Kick-off: soft pneumatic actuator modules for table-top exhibits

Our buyer fits out teaching studios in architecture schools, one room at a time. They want a set that shows how air moves a soft body: one three-limbed module that stands up from the table, one that winds up flat on it, and a small pump station that fills and empties both. We expect 20 sets a year.

**Motion**
- The standing module lifts its centre at least 25 mm with no load. Its limbs bend at least 90 degrees and are controlled one by one.
- The winding module's limbs bend at least 60 degrees. They may move together.
- All limbs can bend slightly past straight the other way.
- Each limb tip carries 30 g.
- Filling both modules takes no more than 10 s. Any pose holds for 10 minutes.

**Size and mass (connecting hoses aside)**
- Laid flat, the standing module fits a 200 mm circle and the winding one a 150 mm circle.
- The station takes no more than 300 by 220 mm of table and is at most 120 mm high.
- The installer carries the set by hand: under 800 g.

**Site**
- Indoors, in dusty studios, on tables that are not flat.
- Power comes from the buyer's 12 V, 2 A adaptor with a 5.5 by 2.1 mm plug. Allow 10 W in running.
- The installer must be able to check the pressure with a hand gauge without emptying the system, and to swap a module without tools.

**Safety**
- Students will handle the modules, so no wiring in them, and less than 50 kPa of air.
- One stop control takes the drive power off and lets everything go limp. It must stand a 150 N slap.

**Cost**
- 600 euros a set to build, with tooling spread over the first 20 sets.

Processes and suppliers are open.

The designer's answer:

## What 30 g does to a soft limb

The hard case is a straight limb held level with 30 g at its tip. I give the standing module's finger 60 mm from its first air chamber to the tip's contact point. The load then asks 0.03 × 9.81 × 60 = 18 N·mm there, and the finger's own weight about 5 more: 23 N·mm.

A finger stretched to the 200 mm circle would be 15 mm longer and need about 30 N·mm. I stop at a 170 mm circle.

## Lobes against a plain tube

A plain tube with a strap along one side would also curl. But at 90 degrees its crown, 16 mm from the strap, must grow by 16 × 1.57 = 25 mm over 50 mm of chamber, which is half its length. Lobes get much of that growth from flanks that bend.

Each limb has a row of thin-walled lobes on one side and a layer that cannot stretch on the other. The lobes swell lengthwise, and the limb curls toward its flat side. In a finger, 232 mm² of chamber at 38 kPa pushes with 8.8 N, about 6.7 mm from the cloth: 59 N·mm. The stretching walls take more than half. I estimate that 20 N·mm is left at 30 kPa and 25 at 38 kPa, falling to nothing at full curl.

## Keeping the lobes from ballooning

Walls are 2 mm. A web crosses each chamber but the last from crown to seam, 2 mm thick in a finger and 4 mm in an arm. The last chamber ends at a solid tip. I estimate that the limbs stay stable to about 51 kPa. Full pressure is 38 kPa, and a relief valve limits it to 40.

Bodies are silicone: 15 Shore A in the fingers, and 20 in the arms, whose chambers are wider. Soles and backs are 10 Shore A, so that they bend easily.

## A tripod that stands on its fingertips

Three fingers lie 120 degrees apart with their roots 10 mm from the centre. Each has four lobes at 16 mm pitch, 26 mm wide, on a 5.5 mm sole with 1 mm of open-weave cloth in it. Taking the bend as a hinge at mid-length, a 90 degree curl lifts the hub 36.4 + 2.8 − 5.5 − 3.8 + 1.9 = 32 mm: lever and ball radius, less sole and hub height, plus the finger's initial droop.

Rubber would drag on the table, so each finger stands on a polished 5.6 mm resin ball. The neck between root and first lobe has no chamber to stiffen it. A 1.5 mm polycarbonate spider pushes a 5 mm wide tongue into each sole, as far as the first chamber. At the root, 30 g and the finger's own weight give about 0.29 × 72 + 8 = 29 N·mm, so a tongue sees 29 / (5 × 1.5² / 6) = 15 MPa.

Two nylon ties hold each root to a 3 mm acrylic plate, clear of the air channel.

## A pinwheel that winds flat

The other module's arms lie on their sides, so they bend in the plane of the table. Each is 23 mm high with three crests. Red webbing, 14 by 2 mm, keeps the back's length. A polycarbonate bar glued across its end takes the pull into the solid tip.

The arms are bonded round a three-cornered silicone core, which splits one hose three ways. They may move together, so they share one valve, which serves the cost aim.

## Seven valves that fall open

One diaphragm pump fills and another draws, which gives the slight reverse bend. Seven valves sit on one gallery: one for each finger, one for the arms, one for each pump and a vent.

Normally closed valves would hold a pose without current, but would also trap the air after a stop. I choose normally open ones at 0.5 W, rated for continuous duty. Shutting a 1.8 mm port at 40 kPa takes 2.5 mm² × 0.04 = 0.1 N, and the coil gives 0.4 N. The four valves that hold poses alternate with the other three, so that each warm coil has cooler neighbours.

In-line valves would need a tee and extra hose joints each. A milled acetal block, 96 by 26 by 20 mm, joins all seven, with a relief valve on one end of the gallery and the sensor line on the other. One sensor serves every limb in turn, which saves three.

That relief valve can't reach a line whose valve is shut. The feed line could then rise to the pump's 50 kPa, and a squeezed limb higher still. So the feed line and the four limb lines each have a relief valve of their own in the block's side. All six are set to 40 kPa on a gauge before they go in. The side ports pass under the valves' screws: in a block 14 mm high, the two would overlap by 4.7 mm.

## Folding the station under its own deck

Two pumps side by side on top would lengthen the station from about 230 mm, fittings included, to about 284, nearly all of the 300 mm allowed. They hang at the level below the deck instead, partly outside its edge, each tied to an upright cheek with its head nested in a window. Three M4 legs have nuts above and below the deck, so they level on a poor table. The fourth support is a post in a foot of three plies.

The stop button stands between two legs 48 mm apart, 8 mm off the line that joins them. Taken on that line, a 150 N slap gives 150 × 48 / 4 = 1800 N·mm, and a sudden one twice that. Over only the 13.4 mm of 5 mm acrylic counted beside the hole, 3600 N·mm is 64 MPa, and the notch of the hole takes it past the sheet's 70. So a 3 mm steel plate under the deck carries the button from leg to leg. It too has 13.4 mm beside its hole: 3600 / (13.4 × 3² / 6) = 179 MPa, against 235 for mild steel, which doesn't crack at a notch as acrylic does. The 8 mm add 300 × 8 = 2400 N·mm along the deck. Over the 45 mm beside the hole that is 13 MPa, which leaves room for the notch.

The valves stand 46 mm from the button's centre, which leaves room for a palm. The relief valves in the block's side end about 25 mm from it, so a 5 mm ring lifts the button until its cap stands about 8 mm above them.

## Making twenty sets

Sixty bodies of each kind a year suit simple two-part rubber moulds. Cloth and webbing are moulded in. Frame, hub plate, cloth and the button's steel plate are laser-cut flat and need no tooling. The studs and the board's hood are resin prints, since twenty sets would not repay an injection mould. Pumps, valves, fittings, ties and connectors are bought.

## Hoses, wires and order of work

Grey tubes are 3 by 1.5 mm, each bonded into its finger under a silicone bell. Other hoses are 4 by 2 mm. All push onto barbs. A filter guards the fill pump, and a self-sealing coupling takes the gauge. Dust would settle on a bare control board, so a clear hood covers it between its rows of plugs, held by the board's four screws. The parts still to be laid out go under the hood and may be 14 mm high. Through a fuse, the adaptor feeds a controller and, by way of the stop button, a 6 V converter. The button's plug fits no other socket.

The frame is cemented first, with the steel plate already held by the leg nuts. Then come pumps, the populated valve block, board and hood, button, leads and hoses. Each finger is bonded, given its stud, pushed onto the spider and tied down. Arms are closed with their backs and bonded round the core. To swap a module, pull its hoses off by hand: the winding module's at the joiner on top of it, the standing module's three at their nipples under the deck, with the station tipped up to reach them.

## Check against the brief

- **Lift, 25 mm:** 32 mm by geometry, which leaves out the sag under the module's own weight. That is to be worked out, and the lift to be tested.
- **Bend, 90 and 60 degrees:** estimated at 110 and 75, with 10 in reverse; to be tested. Fingers have separate valves: met.
- **30 g at each tip:** a straight finger needs 23 N·mm, so 20 at rated pressure is short. The 25 at full pressure is an estimate with under a tenth to spare, so this isn't shown: the finger needs wider chambers or a shorter reach. I estimate the loaded curl at about 65 degrees for a finger and 60 for an arm. The buyer has yet to say whether the 90 degrees apply with the 30 g on; if so, the finger misses them. To be tested.
- **Fill in 10 s:** estimated at 7 s; to be tested.
- **Hold 10 minutes:** valve duty allows it; leakage to be tested.
- **Circles of 200 and 150 mm:** met, 170 and 128 mm.
- **Station:** met, about 230 by 195 mm with fittings, and about 106 mm high.
- **Mass, 800 g:** estimated at 600 to 700 g; to be weighed.
- **10 W:** about 8 W in running; to be measured. One pump and all seven valves take 2.4 + 3.5 = 5.9 W. With a converter of 85% efficiency and 1.2 W allowed for the controller, that makes 5.9 / 0.85 + 1.2 = 8.1 W. A starting pump briefly takes more.
- **Dust:** the filter keeps it out of the fill pump, and the hood keeps it from settling on the control board; to be tested. How warm the board runs under the hood is to be tested too.
- **Adaptor, uneven table, gauge, tool-free swap:** met by the matching socket, legs, coupling and barbs. The gauge reads the valves' gallery only while the fill valve is open.
- **No wiring in modules:** met.
- **Under 50 kPa:** met while filling and holding, with relief at 40 kPa on the gallery, the feed line and each of the four limb lines. A hard squeeze has to push a held limb's air out through a thin tube first, so its peak is to be tested; if it reaches 50, the tube needs a wider bore. The 10-minute hold must be tested with these valves too, since they open only 2 kPa above full pressure. The five on the lines add cost.
- **Stop:** cutting the 6 V supply lets every valve open to the vent; to be tested with the board's drive circuit, which is still to be laid out. The 150 N slap: 179 MPa in the steel plate, with a sudden load counted double, against 235; to be tested. The button's own strength must be asked of its maker.
- **600 euros:** not costed, so not shown; parts, labour and a twentieth of the tooling must be priced before release. The shared arm valve, single sensor, flat-cut frame and simple moulds serve it.

Weak spots that stay open:
- The ballooning limit is barely above the pump's own 50 kPa. Each limb line has its own relief, but a hard squeeze may outrun it. The limit is to be measured on moulded limbs, and thicker webs must raise it if it proves lower.
- With an extra 30 g on each foot, the tripod may rise only about 6 mm. The brief's lift is without load; whether the feet must also carry 30 g while standing is a question for the buyer.
- A held limb is cut off from the sensor and the gallery's relief valve, so a slow leak goes unseen. The controller must reopen its valve at intervals, with the vent, draw and other limb valves shut, to read and refill it.

design.py (build123d, millimetres) builds the pieces and their assembly, and ends with product, the parts list, where each made piece names the folder of its shop programs. Its other words: bodies: what moves as one, the first standing still; joins: how the copies of a body hold; joints: a tree, each at 0 in the pose drawn; loose: taken away before the rest moves; stops: copies that meet at the end of a range; cables: drawn only; order: each copy with the way it comes from, and how far; show: about six seconds of the product at work; tube: a soft hose that may be pinched shut; flexes: a piece that bends as the hinge; slings: cloth or cord fast to two bodies; yearly: how many are made in a year; spec: the ratings, loads, sizes and flows of such a product; drives: what moves each axis; tools: tool points with their payload. Part 1 of 2:

FILE: design.py
"""Soft pneumatic actuator modules: a grey tripod, a pink pinwheel, and the pump station that fills and empties them."""

from math import asin, cos, degrees, radians, sin, sqrt, tan

from build123d import *


GREY = Rot(0, 0, 40)
PINK = Pos(42, 169, 0) * Rot(0, 0, 46)
STATION = Pos(38, 447, 0) * Rot(0, 0, 40)
THIRDS = (0, 120, 240)

# Grey finger: x runs from the root lobe to the tip
LOBES, LOBE_PITCH, FIRST_LOBE = 4, 16, 15
LOBE_R, CREST_R, VALLEY_R, FLANK = 13, 5, 2.9, 12  # half width, the radii of its outline, and the flanks' lean
SKIRT = 2  # upright wall under the round back
ROOT_NECK = 4.75  # half width of the neck between the ties
ROOT_WAIST, ROOT_END_R, ROOT_END_Y, ROOT_SKIRT = 3.3, 4, 8.5, 3.5  # the root lobe is moulded with the waist that its ties press into it
INLET_X, INLET_BOSS_D = 0.5, 8
WALL, SEAM, SEAM_H, CHANNEL_W = 2, 3, 1, 3.5  # chamber wall, its bonded rim, and the channel between chambers
WEB_T = 2  # a web across each lobe ties its crown to the sole, so that it swells lengthwise and does not balloon
SOLE_T, SOLE_LIP = 5.5, 0.6
CLOTH_T, CLOTH_Z = 1, 3.9
KEY_HOLE_D, KEY_HOLE_Y = 3, 7.5  # the silicone runs through these holes in the cloth
SEAL_FOOT_D, SEAL_TOP_D, SEAL_H = 7.6, 5, 7.5
TUBE_D = 3  # 3 x 1.5 silicone tube
BALL_D, BALL_OUT, COLLAR_D, COLLAR_T, STUD_NECK_D, STUD_Z = 5.6, 4, 7, 0.8, 3.6, 3.8  # the ball on which a finger stands
SHANK_W, SHANK_H, STUD_DEPTH, STUD_BARB, STUD_BARB_L = 2, 4.6, 3, 0.7, 1.2  # a barbed blade, which reaches from the sole into the body
TIP_X = FIRST_LOBE + (LOBES - 1) * LOBE_PITCH + CREST_R
ROOT_TOP = ROOT_SKIRT + ROOT_END_R

# Grey hub
ROOT_AT = 10  # from the module's centre to each root lobe
PLATE_T, PLATE_CORNER, PLATE_FILLET, TIE_HOLE_D = 3, 16.5, 3, 3
ROOT_TIE_W, ROOT_TIE_T, ROOT_TIE_Y, ROOT_TIE_SPLAY = 1.8, 0.8, 5.3, 12
ROOT_TIE_HEAD = (3.2, 3.2, 2.8)
SPIDER_T, TONGUE_W, TONGUE_TO, TONGUE_Z = 1.5, 5, 13, 1.7  # a tongue in each sole carries the neck up to the first chamber
RUBBER_GRIP = 0.3  # a slot in silicone is so much narrower than the plastic that is pushed into it
PLATE_TOP = ROOT_TIE_T + PLATE_T
DROOP = degrees(asin(PLATE_TOP / TIP_X))  # each finger sinks until its tip lies on the table

# Pink arm: x runs from the module's centre to the tip, y from the seam to the crests
CRESTS, CREST_PITCH, FIRST_CREST = 3, 19, 20
ARM_DEPTH, ARM_H, ARM_EDGE_R = 17.5, 23, 0.8
ARM_CREST_R, ARM_VALLEY_R, ARM_FLANK = 5.5, 3, 20
BACK_T = 2.6
STRIP_FROM, STRIP_TO, STRIP_W, STRIP_T = 4, 61, 14, 2
STRIP_PROUD = 0.2  # the depth of the recess that locates it in the mould
ANCHOR_T, ANCHOR_H = 2, 5
CORE_R = 4  # from the centre to each side of the three-cornered core
RIB_T, ARM_WEB_T = 4, 4  # between two chambers, and across the middle of each
ARM_CHANNEL_DEPTH, CORE_BORE_D, CORE_GROOVE_H, CORE_FOOT_H, SOCKET_DEPTH = 5.5, 2.5, 3, 10, 7
CORE_H = ARM_H - CORE_FOOT_H
HOSE_D, HOSE_BORE = 4, 2  # 4 x 2 silicone hose
HOSE_GRIP = 0.5  # the core's socket is so much smaller than its hose
RISER_TOP = 100
ARM_TIP = FIRST_CREST + (CRESTS - 1) * CREST_PITCH + ARM_CREST_R

# Pump station: x runs along the pumps, from the front leg to the rear
SHEET, DECK_T, PLAY = 3, 5, 0.6  # clear acrylic, and the play of a tab in its slot
DECK_TOP, POST_L, LEG_L = 46, 40, 50  # M4 screws are the post in the foot and the legs
DECK_Z = DECK_TOP - DECK_T
DECK_OUTLINE = [(-7, -7), (113, -7), (129, 5), (129, 165), (67, 165), (67, 120), (50, 108), (22, 108), (22, 37), (-7, 37)]
DECK_WINDOW = [(66, 16), (116, 16), (116, 60), (40, 60), (40, 42), (66, 42)]  # under the board
POST_AT, LEGS = (0, 0), [(106, 0), (122, 158), (74, 158)]  # a nut on each side of the deck sets a leg's height
FOOT_L, FOOT_W, FOOT_T, FOOT_PLIES, FOOT_Y = 52, 16, 5, 3, 16
TIE_W, TIE_T, TIE_HEAD, TIE_SLOT = 2.5, 1, (4.5, 4.5, 3.5), (3.2, 3)
FOOT_TOP = TIE_T + FOOT_PLIES * FOOT_T
FOOT_TIE_YS = (5, 26)
CHEEK_FROM, CHEEK_TO, TAB_L, TAB_XS, PUMP_TIE_SPAN = 5, 58, 10, (17, 49), 14
PUMP_D, PUMP_HEAD_L, MOTOR_D, MOTOR_L = 24, 20, 21, 22
PUMP_GASKET_X, PUMP_GASKET_T, PUMP_SCREW_R, PUMP_TIE_X = 3.5, 1.2, 9, 31
PUMP_SCREW_TURN, PUMP_GASKET_W, PUMP_LUG_W, MOTOR_CAP_L = 50, 4, 2, 2.5
PUMP_INTAKE_X, MOTOR_TAB_Y, MOTOR_TAB_L = 16.5, 4, 3
NOZZLE_COLLAR = 1.5
FILTER_D, FILTER_L, FILTER_AT = 7, 6, (135, 38)  # it lies beside the deck, where two fingers take it
MOTOR_END = PUMP_HEAD_L + MOTOR_L + MOTOR_TAB_L
PUMP_Z = (FOOT_TOP + DECK_Z) / 2
FILL_PUMP_AT, DRAW_PUMP_AT = (-1, 44), (10.5, -13)
BARB_D, BARB_STEM_D, BARB_L, BARB_BORE = 2.5, 2.3, 6, 1.6  # for hose of 1.5 to 2 mm bore
FITTING_D, FITTING_ARM, FITTING_COLLAR_D, FITTING_COLLAR_L = 5, 8, 5.8, 2
CROSS_TURN, CROSS_DIP, CROSS_ROLL = 19, 5, 13  # the cross hangs in its hoses
ELBOW_OUT, STOPPER_OUT, OUTLET_OUT, OUTLET_TURN = 30, 24, 24, 15
HOSE_BEND = 3 * HOSE_D

# Valve block
BLOCK_AT, BLOCK_L, BLOCK_W, BLOCK_H, BLOCK_R = (78, 92), 96, 26, 20, 2
VALVE_JOBS = ("arms", "fill", "finger 2", "vent", "finger 1", "draw", "finger 3")  # a coil that holds a pose has idle neighbours
VALVES, VALVE_PITCH = len(VALVE_JOBS), 12
PORT_Y, PORT_D, VALVE_SCREW_Y = 3.5, 1.8, 9.5  # the supply port lies at -y, the outlet at +y
RING_BORE, RING_CORD, RING_SEAT_D, RING_SEAT_DEPTH = 2, 1, 4.4, 0.8
M5_CORE, M5_THREAD, M5_DEPTH = 4.2, 8, 9.5  # each tap runs more than three pitches past its screw's tip
M2_CORE, M2_THREAD, M2_DEPTH = 1.6, 6, 7.5
M3_CLEAR, M3_COARSE, M4_CLEAR, M3_WASHER_T, M4_WASHER_T = 3.4, 3.6, 4.5, 0.5, 0.8
BLOCK_SCREWS = [(-44.5, 7), (44.5, 7)]
NIPPLE_AF, NIPPLE_HEX_H, NIPPLE_THREAD_L, NIPPLE_CLEAR = 7, 3, 6, 9
WASHER_D, WASHER_T, WASHER_SQUEEZED = 7.5, 1, 0.8  # a quarter turn past finger-tight
VALVE_W, VALVE_L, VALVE_H, COIL_L, COIL_H, COIL_TAB_H = 10, 24, 8, 14, 18, 3
RELIEF_D, RELIEF_L, RELIEF_VENT_Z, RELIEF_VENT_D = 7, 16, 6, 2
RELIEF_PORT_Z, RELIEF_PORT_DEPTH = 8.2, 8.5  # in the block's side, above the nipples' tips and below the valves' screws
SEAT_Z, VALVE_LIFT, PLUNGER_D, PLUNGER_L = 3, 0.5, 4, 12
VALVE_XS = [(k - (VALVES - 1) / 2) * VALVE_PITCH for k in range(VALVES)]

# Control board and stop button
BOARD_AT, BOARD_L, BOARD_W, BOARD_T, BOARD_R, BOARD_HOLE_D, BOARD_INSET, SPACER_H = (78, 38), 96, 64, 1.6, 3, 3.2, 4, 8
BOARD_HOLES = [(i * (BOARD_L / 2 - BOARD_INSET), j * (BOARD_W / 2 - BOARD_INSET)) for i in (-1, 1) for j in (-1, 1)]
SOCKET_ROW, XH_PITCH, XH_HOLE_D, XH_H, XH_OFFSET, PLUG_TOP = 27, 2.5, 1, 7, -0.5, 9.8  # JST XH
SOCKET_PITCH, FIRST_SOCKET = 8.75, -25.75
SOCKETS = {
    "fill pump": (FIRST_SOCKET, SOCKET_ROW),
    "draw pump": (-20, -SOCKET_ROW),
    **{f"valve {k + 1}": (FIRST_SOCKET + (k + 1) * SOCKET_PITCH, SOCKET_ROW) for k in range(VALVES)},
}
STOP_SOCKET_AT = (-35.25, 26.5)  # the stop button's plug fits no other socket, and no other plug fits this one
VH_PITCH, VH_HOLE_D, VH_PIN, VH_W, VH_L, VH_OFFSET, VH_BASE_H, VH_PLUG_TOP = 3.96, 1.7, 1.14, 7.9, 6.8, -1.4, 3.2, 16.5  # JST VH
SENSOR_AT, SENSOR_W, SENSOR_H = (19, 5), 7, 3.5
HOOD_L, HOOD_W, HOOD_H, HOOD_WALL, HOOD_EAR_W, HOOD_EAR_T = 95, 42, 15.5, 1.5, 6, 2  # it fits between the rows of plugs
JACK_AT, JACK_SLOT = (35, 4), (3, 1)  # barrel socket for a 5.5 x 2.1 plug
JACK_LEGS = [Rot(0, 0, 90), Pos(6, 0) * Rot(0, 0, 90), Pos(3, 4.7)]
WIRE_D, WIRE_SLOT_AT, WIRE_SLOT = 1.2, (47, 74.5), (20, 6)
STOP_WIRE_D, STOP_WIRE_BEND = 1.8, 5.6  # AWG 20; the VH plug's contacts, SVH-21T-P1.1, take AWG 22 to 18 with 1.7 to 3 mm over the insulation
STOP_AT, STOP_D, STOP_DEPTH, STOP_TAB_X, STOP_TAB_L = (98, 150), 16, 20, 4, 4  # nothing higher than its cap stands within a palm's width round it
STOP_PLATE_L, STOP_PLATE_W, STOP_PLATE_T, STOP_RING_D = 60, 30, 3, 24  # steel under the deck, and a ring of the deck's sheet on top


UP = (Align.CENTER, Align.CENTER, Align.MIN)
DOWN = (Align.CENTER, Align.CENTER, Align.MAX)


def valley_of(pitch, crest, crest_r, valley_r, lean):
    """How high the valleys of a scalloped edge lie."""
    radii, a = crest_r + valley_r, radians(lean)
    return crest - radii * (1 - sin(a)) - (pitch / 2 - radii * cos(a)) / tan(a)


def scallops(first, count, pitch, crest, crest_r, valley_r, lean, neck):
    """The face between the x axis and a row of round crests. It starts at x = 0, neck high, and ends square behind the last crest."""
    a = radians(lean)
    shoulder = crest - crest_r * (1 - sin(a))
    valley = valley_of(pitch, crest, crest_r, valley_r, lean)
    tip = first + (count - 1) * pitch + crest_r
    with BuildSketch() as face:
        with BuildLine():
            here = (0, neck)
            for k in range(count):
                x, low = first + k * pitch, valley if k else neck
                foot_y = low + valley_r * (1 - sin(a))
                foot = (x - crest_r * cos(a) - (shoulder - foot_y) * tan(a), foot_y)
                bottom = (foot[0] - valley_r * cos(a), low)
                if k:
                    start = (2 * bottom[0] - foot[0], foot_y)
                    Line(here, start)
                    ThreePointArc(start, bottom, foot)
                else:
                    Line(here, bottom)
                    RadiusArc(bottom, foot, -valley_r)
                rise = (x - crest_r * cos(a), shoulder)
                here = (tip, crest - crest_r) if k == count - 1 else (x + crest_r * cos(a), shoulder)
                Line(foot, rise)
                ThreePointArc(rise, (x, crest), here)
            Polyline(here, (tip, 0), (0, 0), (0, neck))
        make_face()
    return face.sketch


# ---------------------------------------------------------------- grey module

LOBE_XS = [FIRST_LOBE + k * LOBE_PITCH for k in range(LOBES)]


def lobes_half(lip=0):
    return scallops(FIRST_LOBE, LOBES, LOBE_PITCH, LOBE_R + lip, CREST_R + lip, VALLEY_R - lip, FLANK, ROOT_NECK + lip)


def root_plan():
    with BuildSketch() as plan:
        Rectangle(2 * ROOT_WAIST, 2 * ROOT_END_Y)
        with Locations((0, ROOT_END_Y), (0, -ROOT_END_Y)):
            Circle(ROOT_END_R)
    return plan.sketch


def finger_plan():
    """The outline that cloth and sole share."""
    with BuildSketch() as plan:
        add(lobes_half(SOLE_LIP))
        mirror(about=Plane.XZ)
        add(root_plan())
        Circle(INLET_BOSS_D / 2)
        split(bisect_by=Plane.YZ.offset(TIP_X), keep=Keep.BOTTOM)
    return plan.sketch


def round_backed(plan, skirt, axis):
    """A plan that is symmetric about the x or y axis, raised by the skirt and vaulted about that axis."""
    across = Plane.XZ.reverse() if axis == Axis.X else Plane.YZ.reverse()
    with BuildPart() as vault:
        extrude(plan, amount=skirt, dir=(0, 0, 1))
        with BuildSketch(Plane.XY.offset(skirt)):
            add(plan)
            split(bisect_by=across)
        revolve(axis=Axis((0, 0, skirt), axis.direction), revolution_arc=180)
    return vault.part


def finger_form():
    """The finger's outside, before it is hollowed."""
    with BuildSketch() as lobes:
        add(lobes_half())
        mirror(about=Plane.XZ)
    with BuildPart() as form:
        add(round_backed(lobes.sketch, SKIRT, Axis.X))
        add(round_backed(root_plan(), ROOT_SKIRT, Axis.Y))
        Cylinder(INLET_BOSS_D / 2, ROOT_TOP, align=UP)
    return form.part


def finger_air():
    """Four chambers with their webs, the channel that links them, and the inlet. The tip is solid beyond the last web"""
    with BuildSketch() as chambers:
        with Locations(*[(x, 0) for x in LOBE_XS]):
            SlotOverall(2 * (LOBE_R - WALL), 2 * (CREST_R - WALL), rotation=90)
    with BuildSketch() as channel:
        with Locations((INLET_X, 0)):
            Rectangle(LOBE_XS[-1] - INLET_X, CHANNEL_W, align=(Align.MIN, Align.CENTER))
    with BuildPart() as air:
        add(round_backed(chambers.sketch, SKIRT, Axis.X))
        with BuildSketch():
            add(chambers.sketch)
            with Locations(*[(x, 0) for x in LOBE_XS]):
                SlotOverall(2 * (LOBE_R - SEAM), 2 * (CREST_R - SEAM), rotation=90, mode=Mode.SUBTRACT)
        extrude(amount=SEAM_H, mode=Mode.SUBTRACT)
        with Locations(*[(x, 0) for x in LOBE_XS]):
            Box(WEB_T, 2 * LOBE_R, SKIRT + LOBE_R, align=UP, mode=Mode.SUBTRACT)
        add(round_backed(channel.sketch, SKIRT, Axis.X))
        with Locations((INLET_X, 0)):
            Cylinder(TUBE_D / 2, ROOT_TOP, align=UP)
        split(bisect_by=Plane.YZ.offset(LOBE_XS[-1] - WEB_T / 2), keep=Keep.BOTTOM)
    return air.part


def stud_shank():
    """In the stud's coordinates: z = 0 is the finger's end, and -x is up"""
    half, barb_z = SHANK_W / 2, STUD_BARB_L - STUD_DEPTH
    with BuildPart() as shank:
        with BuildSketch(Plane.YZ.offset(SHANK_W / 2 + 0.3)):
            Polygon((0, 0), (0, -STUD_DEPTH), (half, -STUD_DEPTH), (half + STUD_BARB, barb_z - 0.5), (half + STUD_BARB, barb_z), (half, barb_z), (half, 0), align=None)
            mirror(about=Plane.YZ)
        extrude(amount=SHANK_H, dir=(-1, 0, 0))
    return shank.part


STUD_IN_SOLE = Pos(TIP_X, 0, STUD_Z) * Rot(0, 90, 0)
STUD_IN_BODY = Pos(0, 0, -SOLE_T) * STUD_IN_SOLE


def make_finger_body():
    """Moulded in 15 Shore A silicone. Its lobes swell against the cloth, so the finger curls toward its sole."""
    with BuildPart() as body:
        add(finger_form())
        add(finger_air(), mode=Mode.SUBTRACT)
        add(STUD_IN_BODY * stud_shank(), mode=Mode.SUBTRACT)
    return body.part


def cloth_plan():
    with BuildSketch() as plan:
        add(finger_plan())
        with Locations(*[(x, side * KEY_HOLE_Y) for x in LOBE_XS for side in (1, -1)], (0, ROOT_END_Y), (0, -ROOT_END_Y), (0, 0)):
            Circle(KEY_HOLE_D / 2, mode=Mode.SUBTRACT)
        with Locations((TIP_X, 0)):
            RectangleRounded(2 * (STUD_DEPTH + 1), SHANK_W + 2 * STUD_BARB + 2, 1, mode=Mode.SUBTRACT)
    return plan.sketch


def make_finger_cloth():
    """An open weave, which the silicone soaks. It lies just under the seam and keeps the finger's length."""
    with BuildPart() as cloth:
        extrude(cloth_plan(), amount=CLOTH_T, dir=(0, 0, 1))
    return cloth.part


def make_tip_stud():
    """Hard clear resin with a polished ball, which slides on the table. z = 0 is the face of its collar, which lies on the finger's end."""
    with BuildPart() as stud:
        with BuildSketch(Plane.XZ):
            with Locations((0, BALL_OUT)):
                Circle(BALL_D / 2)
            Rectangle(STUD_NECK_D, BALL_OUT, align=(Align.CENTER, Align.MIN))
            Rectangle(COLLAR_D, COLLAR_T, align=(Align.CENTER, Align.MIN))
            split(bisect_by=Plane.YZ)
        revolve(axis=Axis.Z)
        add(stud_shank())
    return stud.part


CLOTH_IN_SOLE = Pos(0, 0, CLOTH_Z)


def sole_form():
    with BuildPart() as form:
        extrude(finger_plan(), amount=SOLE_T, dir=(0, 0, 1))
    return form.part


def tongue_slot(start):
    """The room for the spider's tongue, from x = start"""
    with BuildPart() as slot:
        with BuildSketch(Plane.XY.offset(TONGUE_Z)), Locations((TONGUE_TO, 0)):
            Rectangle(TONGUE_TO - start, TONGUE_W - RUBBER_GRIP, align=(Align.MAX, Align.CENTER))
        extrude(amount=SPIDER_T)
        fillet(slot.edges().filter_by(Axis.Z).group_by(Axis.X)[-1], TONGUE_W / 2 - 0.5)
    return slot.part


def make_sole():
    """10 Shore A silicone, moulded round the cloth, with slots for the stud's shank and the spider's tongue."""
    with BuildPart() as sole:
        add(sole_form())
        add(CLOTH_IN_SOLE * make_finger_cloth(), mode=Mode.SUBTRACT)
        add(STUD_IN_SOLE * stud_shank(), mode=Mode.SUBTRACT)
        add(tongue_slot(-ROOT_AT), mode=Mode.SUBTRACT)
    return sole.part


def make_inlet_seal():
    """A bell of silicone, bonded to the root lobe and round the tube."""
    with BuildPart() as seal:
        with BuildSketch(Plane.XZ) as half:
            with BuildLine():
                Polyline((SEAL_TOP_D / 2, SEAL_H), (TUBE_D / 2, SEAL_H), (TUBE_D / 2, 0), (SEAL_FOOT_D / 2 - INLET_X, 0))
                SagittaArc((SEAL_FOOT_D / 2 - INLET_X, 0), (SEAL_TOP_D / 2, SEAL_H), -0.2)
            make_face()
            fillet(half.vertices().group_by(Axis.Y)[-1].sort_by(Axis.X)[-1], 0.7)
        revolve(axis=Axis.Z)
    return seal.part


ROOT_TIES = [Rot(0, 0, turn) * Pos(ROOT_AT, side * ROOT_TIE_Y) * Rot(0, 0, side * ROOT_TIE_SPLAY) for turn in THIRDS for side in (1, -1)]


def hub_plan():
    """Each tie goes down a hole and comes back round the plate's edge."""
    splay = radians(ROOT_TIE_SPLAY)
    side = ROOT_AT + ROOT_WAIST * cos(splay) - ROOT_TIE_W / 2 * sin(splay)
    hole = -ROOT_WAIST - sqrt(TIE_HOLE_D**2 - ROOT_TIE_W**2) / 2
    with BuildSketch() as plan:
        RegularPolygon(side, 3, major_radius=False, rotation=60)
        RegularPolygon(PLATE_CORNER, 3, major_radius=False, mode=Mode.INTERSECT)
        fillet(plan.vertices(), PLATE_FILLET)
        with Locations(*[tie * Pos(hole, 0) for tie in ROOT_TIES]):
            Circle(TIE_HOLE_D / 2, mode=Mode.SUBTRACT)
    return plan.sketch


def make_hub_plate():
    with BuildPart() as plate:
        extrude(hub_plan(), amount=PLATE_T, dir=(0, 0, 1))
    return plate.part


def spider_plan():
    with BuildSketch() as plan:
        with PolarLocations(0, len(THIRDS)):
            Rectangle(ROOT_AT + TONGUE_TO, TONGUE_W, align=(Align.MIN, Align.CENTER))
        by_radius = plan.vertices().group_by(lambda corner: round(Vector(corner).length, 3))
        fillet(by_radius[0] + by_radius[-1], TONGUE_W / 2 - 0.5)
    return plan.sketch


def make_root_spider():
    """Its tongues are gripped in the soles, and keep the three necks from folding when the module stands"""
    with BuildPart() as spider:
        extrude(spider_plan(), amount=SPIDER_T, dir=(0, 0, 1))
    return spider.part


def cable_tie(loop, width, thick, head_at, head):
    """A tie pulled tight round the loop, in the xz plane, with its tail cut off at the head."""
    with BuildPart() as tie:
        with BuildSketch(Plane.XZ):
            add(loop)
            offset(amount=thick)
        extrude(amount=width / 2, both=True)
        with BuildSketch(Plane.XZ):
            with Locations(head_at):
                RectangleRounded(head[0], head[2], 0.5)
        extrude(amount=head[1] / 2, both=True)
        with BuildSketch(Plane.XZ):
            with Locations(head_at):
                Rectangle(thick, head[2] / 2 + 1, align=(Align.CENTER, Align.MIN))
        extrude(amount=width / 2, both=True)
        with BuildSketch(Plane.XZ):
            add(loop)
        extrude(amount=head[1], both=True, mode=Mode.SUBTRACT)
    return tie.part


def make_root_tie():
    spring = SOLE_T + ROOT_SKIRT
    lean = spring * tan(radians(DROOP))
    with BuildSketch() as loop:
        with BuildLine():
            Polyline((lean + ROOT_WAIST, spring), (ROOT_WAIST, CLOTH_Z), (ROOT_WAIST, -PLATE_T), (-ROOT_WAIST, -PLATE_T), (-ROOT_WAIST, CLOTH_Z), (lean - ROOT_WAIST, spring))
            ThreePointArc((lean - ROOT_WAIST, spring), (lean, spring + ROOT_WAIST), (lean + ROOT_WAIST, spring))
        make_face()
    return cable_tie(loop.sketch, ROOT_TIE_W, ROOT_TIE_T, Pos(-ROOT_WAIST, spring + ROOT_WAIST) * Rot(0, 0, 30), ROOT_TIE_HEAD)


# ---------------------------------------------------------------- pink module

CREST_XS = [FIRST_CREST + k * CREST_PITCH for k in range(CRESTS)]
ARM_NECK = valley_of(CREST_PITCH, ARM_DEPTH, ARM_CREST_R, ARM_VALLEY_R, ARM_FLANK)
CORE_CORNER = CORE_R * tan(radians(60))  # where the seam passes the core's corner


def arm_form():
    """The arm's outside. Its root is cut at 60 degrees, to lie on one side of the core."""
    with BuildPart() as form:
        extrude(scallops(FIRST_CREST, CRESTS, CREST_PITCH, ARM_DEPTH, ARM_CREST_R, ARM_VALLEY_R, ARM_FLANK, ARM_NECK), amount=ARM_H / 2, both=True)
        fillet([edge for edge in form.edges().filter_by(Plane.XY) if edge.center().X > 1 and edge.center().Y > 1], ARM_EDGE_R)
        with Locations(Pos(CORE_CORNER, 0) * Rot(0, 0, 30)):
            Box(ARM_DEPTH, 2 * ARM_DEPTH, 2 * ARM_H, align=(Align.MAX, Align.CENTER, Align.CENTER), mode=Mode.SUBTRACT)
    return form.part


def arm_air():
    """Three chambers that follow the crests, with their webs and a rim for the seam, and the channel from the core. The tip is solid"""
    with BuildSketch() as chambers:
        add(scallops(FIRST_CREST, CRESTS, CREST_PITCH, ARM_DEPTH - WALL, ARM_CREST_R - WALL, ARM_VALLEY_R + WALL, ARM_FLANK, ARM_NECK - WALL))
        with Locations(*[(x - CREST_PITCH / 2, 0) for x in CREST_XS]):
            Rectangle(RIB_T, 2 * ARM_DEPTH, mode=Mode.SUBTRACT)
        with Locations(*[(x, 0) for x in CREST_XS]):
            Rectangle(ARM_WEB_T, 2 * ARM_DEPTH, mode=Mode.SUBTRACT)
        split(bisect_by=Plane.YZ.offset(FIRST_CREST - CREST_PITCH / 2))
    with BuildPart() as air:
        extrude(chambers.sketch, amount=ARM_H / 2 - WALL, both=True)
        with Locations((0, 0, ARM_H / 2), (0, 0, -ARM_H / 2)):
            Box(ARM_TIP, SEAM_H, 2 * SEAM, align=(Align.MIN, Align.MIN, Align.CENTER), mode=Mode.SUBTRACT)
        Box(CREST_XS[-1], ARM_CHANNEL_DEPTH, CHANNEL_W, align=(Align.MIN, Align.MIN, Align.CENTER))
        split(bisect_by=Plane.YZ.offset(CREST_XS[-1] - ARM_WEB_T / 2), keep=Keep.BOTTOM)
    return air.part


def anchor_plan():
    with BuildSketch() as plan:
        Rectangle(STRIP_W, ANCHOR_H, align=(Align.CENTER, Align.MIN))
        fillet(plan.vertices().group_by(Axis.Y)[-1], 1)
    return plan.sketch


def make_strip_anchor():
    """A bar across the webbing's end. It takes the webbing's pull into the solid tip, and locates the back on the arm"""
    with BuildPart() as anchor:
        extrude(anchor_plan(), amount=ANCHOR_T, dir=(0, 0, 1))
    return anchor.part


STRIP_IN_BACK = Pos((STRIP_FROM + STRIP_TO) / 2, -BACK_T - STRIP_PROUD, 0) * Rot(-90, 0, 0)
ANCHOR_IN_BACK = Pos(STRIP_TO - ANCHOR_T, STRIP_T - BACK_T - STRIP_PROUD, 0) * Rot(0, 90, 0)


def anchor_pocket():
    with BuildPart() as pocket:
        with Locations(ANCHOR_IN_BACK * Pos(0, 0, ANCHOR_T / 2)):
            Box(STRIP_W - RUBBER_GRIP, ANCHOR_H, ANCHOR_T - RUBBER_GRIP, align=(Align.CENTER, Align.MIN, Align.CENTER))
    return pocket.part


def make_arm_body():
    """Moulded in 20 Shore A silicone, since its chambers are wider than a finger's."""
    with BuildPart() as body:
        add(arm_form())
        add(arm_air(), mode=Mode.SUBTRACT)
        add(anchor_pocket(), mode=Mode.SUBTRACT)
    return body.part


def strip_plan():
    with BuildSketch() as plan:
        RectangleRounded(STRIP_TO - STRIP_FROM, STRIP_W, 0.5)
    return plan.sketch


def make_arm_strip():
    """Red webbing that keeps the flat side's length."""
    with BuildPart() as strip:
        extrude(strip_plan(), amount=STRIP_T)
    return strip.part


def back_form():
    """The layer that closes the chambers. It runs on along the core, up to the next arm."""
    heel = CORE_CORNER - ARM_NECK / cos(radians(30))
    with BuildPart() as form:
        with BuildSketch():
            Polygon((-heel, 0), (-heel - BACK_T * tan(radians(30)), -BACK_T), (ARM_TIP, -BACK_T), (ARM_TIP, 0), align=None)
        extrude(amount=ARM_H / 2, both=True)
    return form.part


def make_arm_back():
    """10 Shore A silicone, moulded round the webbing and its anchor."""
    with BuildPart() as back:
        add(back_form())
        add(STRIP_IN_BACK * make_arm_strip(), mode=Mode.SUBTRACT)
        add(ANCHOR_IN_BACK * make_strip_anchor(), mode=Mode.SUBTRACT)
    return back.part


def core_plan():
    with BuildSketch() as plan:
        RegularPolygon(CORE_R, 3, major_radius=False, rotation=30)
    return plan.sketch


def make_core_foot():
    """It closes the core's grooves from below"""
    with BuildPart() as foot:
        extrude(core_plan(), amount=CORE_FOOT_H)
    return foot.part


def core_form():
    with BuildPart() as form:
        extrude(core_plan(), amount=CORE_H)
    return form.part


def core_air():
    """The hose's socket, the way down from it, and a groove to each arm"""
    with BuildPart() as air:
        with BuildSketch(), PolarLocations(0, 3):
            Rectangle(2 * CORE_R, CORE_BORE_D, align=(Align.MIN, Align.CENTER))
        extrude(amount=CORE_GROOVE_H)
        Cylinder(CORE_BORE_D / 2, CORE_H, align=UP)
        with Locations((0, 0, CORE_H)):
            Cylinder((HOSE_D - HOSE_GRIP) / 2, SOCKET_DEPTH, align=DOWN)
    return air.part


def make_core():
    with BuildPart() as core:
        add(core_form())
        add(core_air(), mode=Mode.SUBTRACT)
    return core.part


def make_riser():
    with BuildPart() as riser:
        with BuildSketch():
            Circle(HOSE_D / 2)
            Circle(HOSE_BORE / 2, mode=Mode.SUBTRACT)
        extrude(amount=RISER_TOP - ARM_H + SOCKET_DEPTH)
    return riser.part


# ---------------------------------------------------------------- pump station: frame

RIGHT_CHEEK_Y = DRAW_PUMP_AT[1] + MOTOR_D / 2 + SHEET / 2
LEFT_CHEEK_Y = FILL_PUMP_AT[1] - MOTOR_D / 2 - SHEET / 2
MID_Y = (RIGHT_CHEEK_Y + LEFT_CHEEK_Y) / 2
WALL_H = DECK_Z - FOOT_TOP


def deck_plan():
    with BuildSketch() as plan:
        Polygon(*DECK_OUTLINE, align=None)
        Polygon(*DECK_WINDOW, align=None, mode=Mode.SUBTRACT)
        fillet(plan.vertices(), 5)
        with Locations(POST_AT, *LEGS):
            Circle(M4_CLEAR / 2, mode=Mode.SUBTRACT)
        with Locations(*[(x, y) for x in TAB_XS for y in (RIGHT_CHEEK_Y, LEFT_CHEEK_Y)]):
            Rectangle(TAB_L + PLAY, SHEET + PLAY, mode=Mode.SUBTRACT)
        with Locations((CHEEK_FROM + SHEET / 2, MID_Y)):
            Rectangle(SHEET + PLAY, TAB_L + PLAY, mode=Mode.SUBTRACT)
        with Locations(BOARD_AT), Locations(*BOARD_HOLES):
            Circle(M3_COARSE / 2, mode=Mode.SUBTRACT)
        with Locations(BLOCK_AT):
            with Locations(*BLOCK_SCREWS):
                Circle(M3_COARSE / 2, mode=Mode.SUBTRACT)
            with Locations(*[(x, PORT_Y) for x in VALVE_XS]):
                Circle(NIPPLE_CLEAR / 2, mode=Mode.SUBTRACT)
        with Locations(WIRE_SLOT_AT):
            SlotOverall(*WIRE_SLOT, mode=Mode.SUBTRACT)
        with Locations(STOP_AT):
            Circle((STOP_D + PLAY) / 2, mode=Mode.SUBTRACT)
    return plan.sketch


def make_deck():
    with BuildPart() as deck:
        extrude(deck_plan(), amount=DECK_T, dir=(0, 0, 1))
    return deck.part


def cheek_plan(pump_x):
    """y = 0 is the pump's axis. The pump's head nests in the window, and its tie runs through the two slots."""
    window = 2 * sqrt((PUMP_D / 2) ** 2 - (MOTOR_D / 2) ** 2) + PLAY
    with BuildSketch() as plan:
        with Locations(((CHEEK_FROM + CHEEK_TO) / 2, 0)):
            Rectangle(CHEEK_TO - CHEEK_FROM, WALL_H)
        fillet(plan.vertices().group_by(Axis.X)[-1].sort_by(Axis.Y)[0], 5)
        with Locations(*[(x, (WALL_H + DECK_T) / 2) for x in TAB_XS]):
            Rectangle(TAB_L, DECK_T)
        with Locations((pump_x + PUMP_HEAD_L / 2, 0)):
            RectangleRounded(PUMP_HEAD_L + 2 * PLAY, window, 0.3, mode=Mode.SUBTRACT)
        with Locations(*[(pump_x + PUMP_TIE_X, side * (PUMP_TIE_SPAN + TIE_SLOT[1]) / 2) for side in (1, -1)]):
            Rectangle(*TIE_SLOT, mode=Mode.SUBTRACT)
    return plan.sketch


def make_left_cheek():
    with BuildPart() as cheek:
        extrude(cheek_plan(FILL_PUMP_AT[0]), amount=SHEET, dir=(0, 0, 1))
    return cheek.part


def make_right_cheek():
    with BuildPart() as cheek:
        extrude(cheek_plan(DRAW_PUMP_AT[0]), amount=SHEET, dir=(0, 0, 1))
    return cheek.part


def front_wall_plan():
    """It stands on the foot, between the cheeks; the foot's ties run through its slots."""
    with BuildSketch() as plan:
        Rectangle(LEFT_CHEEK_Y - RIGHT_CHEEK_Y - SHEET, WALL_H, align=(Align.CENTER, Align.MIN))
        with Locations((0, WALL_H + DECK_T / 2)):
            Rectangle(TAB_L, DECK_T)
        with Locations(*[(y - MID_Y, SHEET + TIE_SLOT[1] / 2) for y in FOOT_TIE_YS]):
            Rectangle(*TIE_SLOT, mode=Mode.SUBTRACT)
    return plan.sketch


def make_front_wall():
    with BuildPart() as wall:
        extrude(front_wall_plan(), amount=SHEET, dir=(0, 0, 1))
    return wall.part


def foot_plan():
    """The post stands in the hole."""
    with BuildSketch() as plan:
        with Locations((0, FOOT_Y)):
            RectangleRounded(FOOT_W, FOOT_L, 5)
        Circle(M4_CLEAR / 2, mode=Mode.SUBTRACT)
    return plan.sketch


def make_foot_ply():
    with BuildPart() as ply:
        extrude(foot_plan(), amount=FOOT_T, dir=(0, 0, 1))
    return ply.part


def stop_plate_plan():
    """It carries the stop button from leg to leg."""
    with BuildSketch() as plan:
        RectangleRounded(STOP_PLATE_L, STOP_PLATE_W, 5)
        Circle((STOP_D + PLAY) / 2, mode=Mode.SUBTRACT)
        with Locations(*[(x - STOP_AT[0], y - STOP_AT[1]) for x, y in LEGS[1:]]):
            Circle(M4_CLEAR / 2, mode=Mode.SUBTRACT)
    return plan.sketch


def make_stop_plate():
    with BuildPart() as plate:
        extrude(stop_plate_plan(), amount=STOP_PLATE_T, dir=(0, 0, 1))
    return plate.part


def stop_ring_plan():
    """It lifts the stop button's cap above the relief valves."""
    with BuildSketch() as plan:
        Circle(STOP_RING_D / 2)
        Circle((STOP_D + PLAY) / 2, mode=Mode.SUBTRACT)
    return plan.sketch


def make_stop_ring():
    with BuildPart() as ring:
        extrude(stop_ring_plan(), amount=DECK_T, dir=(0, 0, 1))
    return ring.part


def make_foot_tie():
    edge, bridge = FOOT_W / 2, FOOT_TOP + SHEET
    with BuildSketch() as loop:
        Polygon((-edge, TIE_T), (edge, TIE_T), (edge, bridge), (CHEEK_FROM, bridge), (-edge, FOOT_TOP), align=None)
    return cable_tie(loop.sketch, TIE_W, TIE_T, Pos(edge + TIE_HEAD[2] / 2, FOOT_TOP - 1) * Rot(0, 0, -90), TIE_HEAD)


def make_pump_tie():
    """Round the motor, and through the cheek at +x."""
    r, half = MOTOR_D / 2, PUMP_TIE_SPAN / 2
    leave = Vector(r * (r**2 - half**2), 2 * r**2 * half) / (r**2 + half**2)
    with BuildSketch() as loop:
        Circle(r)
        Polygon((leave.X, -leave.Y), (r, -half), (r + SHEET, -half), (r + SHEET, half), (r, half), (leave.X, leave.Y), align=None)
    return cable_tie(loop.sketch, TIE_W, TIE_T, Rot(0, 0, 70) * Pos(0, r + TIE_HEAD[2] / 2), TIE_HEAD)


# ---------------------------------------------------------------- pump station: air

ALONG_X, ALONG_Y = Rot(0, 90, 0), Rot(-90, 0, 0)  # they turn +z that way
PUMP_SCREWS = [Rot(turn + PUMP_SCREW_TURN, 0, 0) * Pos(0, 0, PUMP_SCREW_R) * Rot(0, -90, 0) for turn in THIRDS]
PUMP_NOZZLE, PUMP_INTAKE = Rot(0, -90, 0), Pos(PUMP_INTAKE_X, PUMP_D / 2 - NOZZLE_COLLAR / 2, 0) * ALONG_Y


def barb():
    """A hose barb on z = 0, without its bore."""
    with BuildPart() as spigot:
        with BuildSketch(Plane.XZ):
            Polygon((0, 0), (BARB_STEM_D / 2, 0), (BARB_STEM_D / 2, BARB_L / 2), (BARB_D / 2, BARB_L / 2), (HOSE_BORE / 2 + 0.1, BARB_L), (0, BARB_L), align=None)
        revolve(axis=Axis.Z)
    return spigot.part


def gasket_lugs():
    """The case bridges the diaphragm's rim at each screw."""
    with BuildSketch() as lugs:
        with PolarLocations(PUMP_D / 2, len(THIRDS), start_angle=PUMP_SCREW_TURN + 90):
            Rectangle(2 * (PUMP_D / 2 - PUMP_SCREW_R), PUMP_LUG_W)
        Circle(PUMP_D / 2, mode=Mode.INTERSECT)
    return lugs.sketch


def make_pump_head():
    """Port cover, valve plate and crank case. Air leaves by the nozzle on the axis and comes in at the side."""
    with BuildPart() as head:
        with Locations(ALONG_X):
            Cylinder(PUMP_D / 2, PUMP_HEAD_L, align=UP)
        fillet(head.edges().filter_by(GeomType.CIRCLE), 1)
        for x, width, depth in ((PUMP_GASKET_X, PUMP_GASKET_T, PUMP_GASKET_W), (11, 0.4, 0.3), (14, 0.4, 0.3)):
            with BuildSketch(Plane.YZ.offset(x)):
                Circle(PUMP_D)
                Circle(PUMP_D / 2 - depth, mode=Mode.SUBTRACT)
            extrude(amount=width, mode=Mode.SUBTRACT)
        with BuildSketch(Plane.YZ.offset(PUMP_GASKET_X)):
            add(gasket_lugs())
        extrude(amount=PUMP_GASKET_T)
        with Locations(*PUMP_SCREWS):
            Cylinder(1.6, 1, align=DOWN, mode=Mode.SUBTRACT)
        for port in (PUMP_NOZZLE, PUMP_INTAKE):
            with Locations(port):
                Cylinder(2, 2 * NOZZLE_COLLAR)
                with Locations((0, 0, NOZZLE_COLLAR)):
                    add(barb())
                    Cylinder(BARB_BORE / 2, 2 * BARB_L, mode=Mode.SUBTRACT)
    return head.part


def make_pump_gasket():
    """The rim of the diaphragm."""
    with BuildPart() as gasket:
        with BuildSketch(Plane.YZ.offset(PUMP_GASKET_X)):
            Circle(PUMP_D / 2)
            Circle(PUMP_D / 2 - PUMP_GASKET_W, mode=Mode.SUBTRACT)
            add(gasket_lugs(), mode=Mode.SUBTRACT)
        extrude(amount=PUMP_GASKET_T)
    return gasket.part


def make_pump_screw():
    with BuildPart() as screw:
        Cylinder(1.5, 1, align=DOWN)
        Box(2, 0.5, 1, mode=Mode.SUBTRACT)
        Box(0.5, 2, 1, mode=Mode.SUBTRACT)
    return screw.part


def make_pump_motor():
    with BuildPart() as motor:
        with Locations(Pos(PUMP_HEAD_L, 0, 0) * ALONG_X):
            Cylinder(MOTOR_D / 2, MOTOR_L, align=UP)
        fillet(motor.edges().filter_by(GeomType.CIRCLE).sort_by(Axis.X)[-1], 1)
        with BuildSketch(Plane.YZ.offset(PUMP_HEAD_L + MOTOR_L - MOTOR_CAP_L)):
            Circle(MOTOR_D)
            Circle(MOTOR_D / 2 - 0.3, mode=Mode.SUBTRACT)
        extrude(amount=0.4, mode=Mode.SUBTRACT)
        with Locations((PUMP_HEAD_L + MOTOR_L, 0, 0)):
            with Locations(ALONG_X):
                Cylinder(2.5, 1.5, align=UP)
            with Locations((0, MOTOR_TAB_Y, 0), (0, -MOTOR_TAB_Y, 0)):
                Box(MOTOR_TAB_L, 0.5, 2, align=(Align.MIN, Align.CENTER, Align.CENTER))
    return motor.part


def barbed_fitting(turns):
    """Arms in the xy plane, at these angles, that all open into each other."""
    arms = [Rot(0, 0, turn) * ALONG_X for turn in turns]
    with BuildPart() as fitting:
        Cylinder(FITTING_D / 2 + 0.4, FITTING_D + 0.4)
        with Locations(*arms):
            Cylinder(FITTING_D / 2, FITTING_ARM, align=UP)
            with Locations((0, 0, FITTING_ARM)):
                Cylinder(FITTING_COLLAR_D / 2, FITTING_COLLAR_L, align=DOWN)
                add(barb())
        Cylinder(BARB_BORE / 2 + 0.3, BARB_BORE + 0.4, mode=Mode.SUBTRACT)
        with Locations(*arms):
            Cylinder(BARB_BORE / 2, FITTING_ARM + BARB_L, align=UP, mode=Mode.SUBTRACT)
    return fitting.part


def make_cross():
    return barbed_fitting((0, 90, 180, 270))


def make_elbow():
    return barbed_fitting((0, 270))


def straight_fitting(half, neck_d, flange_d, flange_t):
    with BuildPart() as fitting:
        Cylinder(flange_d / 2, flange_t)
        fillet(fitting.edges().filter_by(GeomType.CIRCLE), flange_t / 4)
        Cylinder(neck_d / 2, 2 * half)
        with Locations(Pos(0, 0, half), Pos(0, 0, -half) * Rot(180, 0, 0)):
            add(barb())
        Cylinder(BARB_BORE / 2, 2 * (half + BARB_L), mode=Mode.SUBTRACT)
    return fitting.part


OUTLET_HALF, COUPLER_HALF = 6, 1


def make_outlet():
    """A port for a test gauge. Its poppet keeps the bore shut until the mating half is pushed on"""
    with BuildPart() as outlet:
        add(straight_fitting(OUTLET_HALF, FITTING_D, 9, 4))
        Cylinder(BARB_BORE / 2, 2)
    return outlet.part


def make_coupler():
    """It joins the pink module's riser to the hose from the station"""
    return straight_fitting(COUPLER_HALF, HOSE_D, HOSE_D + 0.6, 1)


def make_stopper():
    """It shuts the spare arm of the cross."""
    with BuildPart() as stopper:
        Cylinder(FITTING_D / 2, 4, align=DOWN)
        Cylinder(FITTING_D / 2 - 0.7, 7, align=DOWN)
        with Locations((0, 0, -7)):
            Cylinder(4, 2, align=DOWN)
        fillet(stopper.edges().filter_by(GeomType.CIRCLE).sort_by(Axis.Z)[0], 0.6)
        add(barb())
    return stopper.part


def make_intake_filter():
    """A cup with a felt pad, which keeps dust out of the valves"""
    with BuildPart() as cup:
        Cylinder(FILTER_D / 2, FILTER_L, align=DOWN)
        add(barb())
        Cylinder(BARB_BORE / 2, 2 * BARB_L, mode=Mode.SUBTRACT)
        with Locations((0, 0, -FILTER_L)):
            Cylinder(FILTER_D / 2 - 1, 1, align=UP, mode=Mode.SUBTRACT)
    return cup.part


def drilled(diameter, depth):
    """The room that a 118 degree drill leaves under z = 0."""
    with BuildPart() as room:
        with BuildSketch(Plane.XZ):
            Polygon((0, 0), (0, -depth - diameter / 2 / tan(radians(59))), (diameter / 2, -depth), (diameter / 2, 0), align=None)
        revolve(axis=Axis.Z)
    return room.part


BLOCK_ENDS = [Pos(side * BLOCK_L / 2, -PORT_Y, BLOCK_H / 2) * Rot(0, side * 90, 0) for side in (-1, 1)]
BLOCK_OUTLETS = [Pos(x, PORT_Y, 0) * Rot(180, 0, 0) for x in VALVE_XS]
RELIEVED = [job for job in VALVE_JOBS if job not in ("vent", "draw")]  # a shut valve cuts these lines off from the gallery's relief valve
BLOCK_SIDES = [Pos(VALVE_XS[VALVE_JOBS.index(job)], BLOCK_W / 2, RELIEF_PORT_Z) * ALONG_Y for job in RELIEVED]
VALVE_PORTS = [(x, y) for x in VALVE_XS for y in (-PORT_Y, PORT_Y)]
VALVE_SCREWS = [(x, y) for x in VALVE_XS for y in (-VALVE_SCREW_Y, VALVE_SCREW_Y)]


def make_valve_block():
    """One gallery joins all valves; each has an M5 outlet underneath, and five have a relief valve's port at the side. The fittings seal on rubber washers, so their threads carry little load"""
    with BuildPart() as block:
        with BuildSketch():
            RectangleRounded(BLOCK_L, BLOCK_W, BLOCK_R)
            with Locations(*BLOCK_SCREWS):
                Circle(M3_CLEAR / 2, mode=Mode.SUBTRACT)
        extrude(amount=BLOCK_H)
        with Locations(BLOCK_ENDS[0]):
            Cylinder(M5_CORE / 2, BLOCK_L, align=DOWN, mode=Mode.SUBTRACT)
        with Locations(*BLOCK_OUTLETS):
            add(drilled(M5_CORE, M5_DEPTH), mode=Mode.SUBTRACT)
        with Locations(*BLOCK_ENDS, *BLOCK_OUTLETS):
            Cylinder(5 / 2, M5_THREAD, align=DOWN, mode=Mode.SUBTRACT)
        with Locations(*BLOCK_SIDES):
            add(drilled(M5_CORE, RELIEF_PORT_DEPTH), mode=Mode.SUBTRACT)
        with Locations(*BLOCK_SIDES):
            Cylinder(5 / 2, M5_THREAD, align=DOWN, mode=Mode.SUBTRACT)
        with Locations((0, 0, BLOCK_H)):
            with Locations(*VALVE_PORTS):
                Cylinder(PORT_D / 2, BLOCK_H / 2 + 1.5, align=DOWN, mode=Mode.SUBTRACT)
                Cylinder(RING_SEAT_D / 2, RING_SEAT_DEPTH, align=DOWN, mode=Mode.SUBTRACT)
            with Locations(*VALVE_SCREWS):
                add(drilled(M2_CORE, M2_DEPTH), mode=Mode.SUBTRACT)
                Cylinder(2 / 2, M2_THREAD, align=DOWN, mode=Mode.SUBTRACT)
    return block.part


def m5_stud():
    """The hexagon and thread of a fitting."""
    with BuildPart() as stud:
        with BuildSketch():
            RegularPolygon(NIPPLE_AF / 2, 6, major_radius=False, rotation=30)
        extrude(amount=NIPPLE_HEX_H)
        Cylinder(5 / 2, NIPPLE_THREAD_L, align=DOWN)
    return stud.part


def make_nipple():
    """M5 hose nipple."""
    with BuildPart() as nipple:
        add(m5_stud())
        with Locations((0, 0, NIPPLE_HEX_H)):
            add(barb())
        Cylinder(BARB_BORE / 2, 2 * (NIPPLE_HEX_H + BARB_L), mode=Mode.SUBTRACT)
    return nipple.part


def make_silencer():
    """On the vent; its porous disc lies in the recess"""
    with BuildPart() as silencer:
        add(m5_stud())
        Cylinder(3 / 2, 2 * NIPPLE_THREAD_L, mode=Mode.SUBTRACT)
        with Locations((0, 0, NIPPLE_HEX_H)):
            Cylinder(5 / 2, 1.5, align=DOWN, mode=Mode.SUBTRACT)
    return silencer.part


def make_relief_valve():
    """Its poppet lies between the bore and the vent holes; a screw with a lock nut sets the spring"""
    with BuildPart() as valve:
        add(m5_stud())
        Cylinder(RELIEF_D / 2 - 0.1, RELIEF_L, align=UP)
        with Locations((0, 0, RELIEF_L)):
            add(hex_nut(3, 5.5, 1.8))
            Cylinder(3 / 2, 4, align=UP)
            with Locations((0, 0, 4)):
                Box(3, 0.6, 1, align=DOWN, mode=Mode.SUBTRACT)
        with Locations((0, 0, NIPPLE_HEX_H)):
            Cylinder(3 / 2, NIPPLE_HEX_H + NIPPLE_THREAD_L, align=DOWN, mode=Mode.SUBTRACT)
        with Locations(Pos(0, 0, RELIEF_VENT_Z) * ALONG_Y):
            Cylinder(RELIEF_VENT_D / 2, RELIEF_D, mode=Mode.SUBTRACT)
    return valve.part


def make_sealing_washer():
    with BuildPart() as washer:
        Cylinder(WASHER_D / 2, WASHER_T)
        Cylinder(5 / 2, WASHER_T, mode=Mode.SUBTRACT)
    return washer.part


def make_valve_body():
    with BuildPart() as body:
        with BuildSketch():
            RectangleRounded(VALVE_W, VALVE_L, 1)
            with Locations((0, VALVE_SCREW_Y), (0, -VALVE_SCREW_Y)):
                Circle(1.1, mode=Mode.SUBTRACT)
        extrude(amount=VALVE_H)
        with Locations((0, PORT_Y, VALVE_H)):
            Cylinder(PLUNGER_D / 2 + 0.7, PLUNGER_L, align=UP)
        with BuildSketch(Plane.XY.offset(SEAT_Z)):
            SlotCenterToCenter(2 * PORT_Y, PLUNGER_D + 1, rotation=90)
        extrude(amount=3, mode=Mode.SUBTRACT)
        with Locations((0, PORT_Y), (0, -PORT_Y)):
            Cylinder(PORT_D / 2, SEAT_Z, align=UP, mode=Mode.SUBTRACT)
        with Locations((0, PORT_Y, SEAT_Z)):
            Cylinder(PLUNGER_D / 2 + 0.05, VALVE_LIFT + PLUNGER_L, align=UP, mode=Mode.SUBTRACT)
    return body.part


def make_valve_coil():
    with BuildPart() as coil:
        with BuildSketch():
            RectangleRounded(VALVE_W, COIL_L, 1)
        extrude(amount=COIL_H)
        with Locations((0, PORT_Y)):
            Cylinder(PLUNGER_D / 2 + 0.7, PLUNGER_L, align=UP, mode=Mode.SUBTRACT)
        with Locations((XH_PITCH / 2, -PORT_Y, COIL_H), (-XH_PITCH / 2, -PORT_Y, COIL_H)):
            Box(0.6, 1.2, COIL_TAB_H, align=UP)
    return coil.part


def make_valve_plunger():
    with BuildPart() as plunger:
        Cylinder(PLUNGER_D / 2, PLUNGER_L, align=UP)
        chamfer(plunger.edges().filter_by(GeomType.CIRCLE), 0.3)
    return plunger.part


def make_o_ring():
    with BuildPart() as ring:
        Torus((RING_BORE + RING_CORD) / 2, RING_CORD / 2)
    return ring.part


# Places on the station
FILL_PUMP = Pos(*FILL_PUMP_AT, PUMP_Z) * Rot(180, 0, 0)
DRAW_PUMP = Pos(*DRAW_PUMP_AT, PUMP_Z)
FILTER = Pos(*FILTER_AT, FILTER_D / 2) * Rot(0, -90, 0)
FEED_BEND = Pos(FILL_PUMP_AT[0] - NOZZLE_COLLAR - BARB_L - 2, FILL_PUMP_AT[1], PUMP_Z)
CROSS = FEED_BEND * Rot(0, 0, CROSS_TURN) * Rot(0, -CROSS_DIP, 0) * Rot(CROSS_ROLL, 0, 0) * Pos(-FITTING_ARM - BARB_L - 2, 0, 0)
ELBOW = CROSS * Pos(0, ELBOW_OUT, 0)
STOPPER = CROSS * Pos(0, -STOPPER_OUT, 0) * ALONG_Y
OUTLET_BEND = CROSS * Pos(-FITTING_ARM - BARB_L - 5, 0, 0)
OUTLET = OUTLET_BEND * Rot(0, 0, 180 + OUTLET_TURN) * ALONG_X * Pos(0, 0, OUTLET_OUT)
BLOCK = Pos(*BLOCK_AT, DECK_TOP)
PORTS = {job: BLOCK * port * Pos(0, 0, WASHER_SQUEEZED) for job, port in zip((*VALVE_JOBS, "relief", "sensor", *[f"{line} relief" for line in RELIEVED]), (*BLOCK_OUTLETS, *BLOCK_ENDS, *BLOCK_SIDES))}
RELIEFS = {job: port for job, port in PORTS.items() if job.endswith("relief")}
NIPPLES = {job: port for job, port in PORTS.items() if job != "vent" and job not in RELIEFS}
VALVE_PLACES = [BLOCK * Pos(x, 0, BLOCK_H) for x in VALVE_XS]
BOARD = Pos(*BOARD_AT, DECK_TOP + SPACER_H)
SOCKET_PLACES = {name: BOARD * Pos(*at, BOARD_T) for name, at in SOCKETS.items()}
STOP_SOCKET = BOARD * Pos(*STOP_SOCKET_AT, BOARD_T)
SENSOR = BOARD * Pos(*SENSOR_AT, BOARD_T)
STOP = Pos(*STOP_AT, DECK_TOP + DECK_T)  # on its ring


def spot(place, x=0, y=0, z=0):
    return (place * Pos(x, y, z)).position


def hose(*corners):
    """A length of 4 x 2 hose, bent round these corners."""
    with BuildPart() as length:
        with BuildLine() as path:
            if len(corners) > 2:
                FilletPolyline(*corners, radius=HOSE_BEND)
            else:
                Line(*corners)
        with BuildSketch(Plane(corners[0], z_dir=Vector(corners[1]) - Vector(corners[0]))):
            Circle(HOSE_D / 2)
            Circle(HOSE_BORE / 2, mode=Mode.SUBTRACT)
        sweep(path=path.wire())
    return length.part


def make_intake_hose():
    """From the fill pump, down between the cheeks and out to the filter"""
    intake, cup = spot(FILL_PUMP * PUMP_INTAKE, z=NOZZLE_COLLAR), spot(FILTER)
    return hose(intake, (intake.X, MID_Y - 3, intake.Z), (42, MID_Y - 3, 12), (88, cup.Y, cup.Z), cup)


def make_feed_hose():
    return hose(spot(CROSS, x=FITTING_ARM), spot(FEED_BEND), spot(FILL_PUMP, x=-NOZZLE_COLLAR))


def make_stopper_hose():
    return hose(spot(CROSS, y=-FITTING_ARM), spot(STOPPER))


def make_outlet_hose():
    return hose(spot(CROSS, x=-FITTING_ARM), spot(OUTLET_BEND), spot(OUTLET, z=-OUTLET_HALF))


def make_elbow_hose():
    return hose(spot(CROSS, y=FITTING_ARM), spot(ELBOW, y=-FITTING_ARM))


def make_supply_hose():
    """From the elbow, under the deck, to the fill valve"""
    under = spot(NIPPLES["fill"], z=24)
    return hose(spot(ELBOW, x=FITTING_ARM), spot(ELBOW, x=24), under - Vector(20, 18, 0), under, spot(NIPPLES["fill"], z=NIPPLE_HEX_H))


def make_sensor_hose():
    """From the gallery's end to the sensor"""
    out, over = spot(NIPPLES["sensor"], z=23), spot(SENSOR, z=26)
    return hose(spot(NIPPLES["sensor"], z=NIPPLE_HEX_H), out, (out.X, over.Y, over.Z), over, spot(SENSOR, z=SENSOR_H))

def make_exhaust_hose():
    """From the draw valve, between the cheeks, to the draw pump's intake"""
    intake, under = spot(DRAW_PUMP * PUMP_INTAKE, z=NOZZLE_COLLAR), spot(NIPPLES["draw"], z=24)
    return hose(intake, (intake.X, MID_Y + 4, intake.Z), (under.X, MID_Y + 4, under.Z), under, spot(NIPPLES["draw"], z=NIPPLE_HEX_H))


# ---------------------------------------------------------------- pump station: electrics


def make_control_board():
    with BuildPart() as board:
        with BuildSketch():
            RectangleRounded(BOARD_L, BOARD_W, BOARD_R)
            with Locations(*BOARD_HOLES):
                Circle(BOARD_HOLE_D / 2, mode=Mode.SUBTRACT)
            with Locations(*SOCKETS.values()), GridLocations(XH_PITCH, 0, 2, 1):
                Circle(XH_HOLE_D / 2, mode=Mode.SUBTRACT)
            with Locations(STOP_SOCKET_AT), GridLocations(VH_PITCH, 0, 2, 1):
                Circle(VH_HOLE_D / 2, mode=Mode.SUBTRACT)
            with Locations(JACK_AT), Locations(*JACK_LEGS):
                SlotOverall(*JACK_SLOT, mode=Mode.SUBTRACT)
        extrude(amount=BOARD_T)
    return board.part


def make_board_hood():
    """It keeps dust off the board, whose screws hold it by four ears. The sensor's hose and the power socket have openings"""
    with BuildPart() as hood:
        Box(HOOD_L, HOOD_W, HOOD_H, align=UP)
        with BuildSketch():
            with Locations((BOARD_L / 2 - BOARD_INSET, 0), (BOARD_INSET - BOARD_L / 2, 0)):
                SlotCenterToCenter(BOARD_W - 2 * BOARD_INSET, HOOD_EAR_W, rotation=90)
            with Locations(*BOARD_HOLES):
                Circle(BOARD_HOLE_D / 2, mode=Mode.SUBTRACT)
        extrude(amount=HOOD_EAR_T)
        Box(HOOD_L - 2 * HOOD_WALL, HOOD_W - 2 * HOOD_WALL, HOOD_H - HOOD_WALL, align=UP, mode=Mode.SUBTRACT)
        with Locations(SENSOR_AT):
            Cylinder(HOSE_D / 2 + 1, 2 * HOOD_H, mode=Mode.SUBTRACT)
        with Locations((BOARD_L / 2, JACK_AT[1])):
            Box(6, 10, 11.5, align=UP, mode=Mode.SUBTRACT)
    return hood.part


def make_power_socket():
    """Its origin is the leg of the centre pin, and its mouth faces +x."""
    with BuildPart() as socket:
        with BuildSketch(Plane.YZ.offset(-0.8)):
            Rectangle(9, 6.5, align=(Align.CENTER, Align.MIN))
            with Locations((0, 6.5)):
                Circle(4)
        extrude(amount=11)
        with Locations((10.2, 0, 0)):
            Box(3.5, 9, 11, align=(Align.MIN, Align.CENTER, Align.MIN))
        with BuildSketch(Plane.YZ.offset(13.7)), Locations((0, 6.5)):
            Circle(6.3 / 2)
            Circle(2 / 2, mode=Mode.SUBTRACT)
        extrude(amount=-9.5, mode=Mode.SUBTRACT)
        with Locations(*JACK_LEGS):
            Box(2.2, 0.5, 7)
    return socket.part


def plug_plan():
    """Two ribs key the plug in its socket."""
    with BuildSketch() as plan, Locations((0, XH_OFFSET)):
        Rectangle(5.7, 4.1)
        with Locations((2, 2.4), (-2, 2.4)):
            Rectangle(0.8, 0.9)
    return plan.sketch


def make_socket():
    with BuildPart() as socket:
        with Locations((0, XH_OFFSET)):
            Box(7.4, 5.7, XH_H, align=UP)
        with BuildSketch(Plane.XY.offset(2)):
            add(plug_plan())
        extrude(amount=XH_H, mode=Mode.SUBTRACT)
        with GridLocations(XH_PITCH, 0, 2, 1):
            Box(0.64, 0.64, 3.4, align=DOWN)
    return socket.part


def make_plug():
    with BuildPart() as plug:
        with BuildSketch(Plane.XY.offset(2)):
            offset(plug_plan(), amount=0.02, kind=Kind.INTERSECTION)
        extrude(amount=PLUG_TOP - 2)
        with Locations((0, 0, PLUG_TOP)):
            with Locations((0, XH_OFFSET)):
                Box(7.3, 4.1, 0.8, align=DOWN)
            with GridLocations(XH_PITCH, 0, 2, 1):
                Box(1.6, 1.6, 2, align=DOWN, mode=Mode.SUBTRACT)
    return plug.part
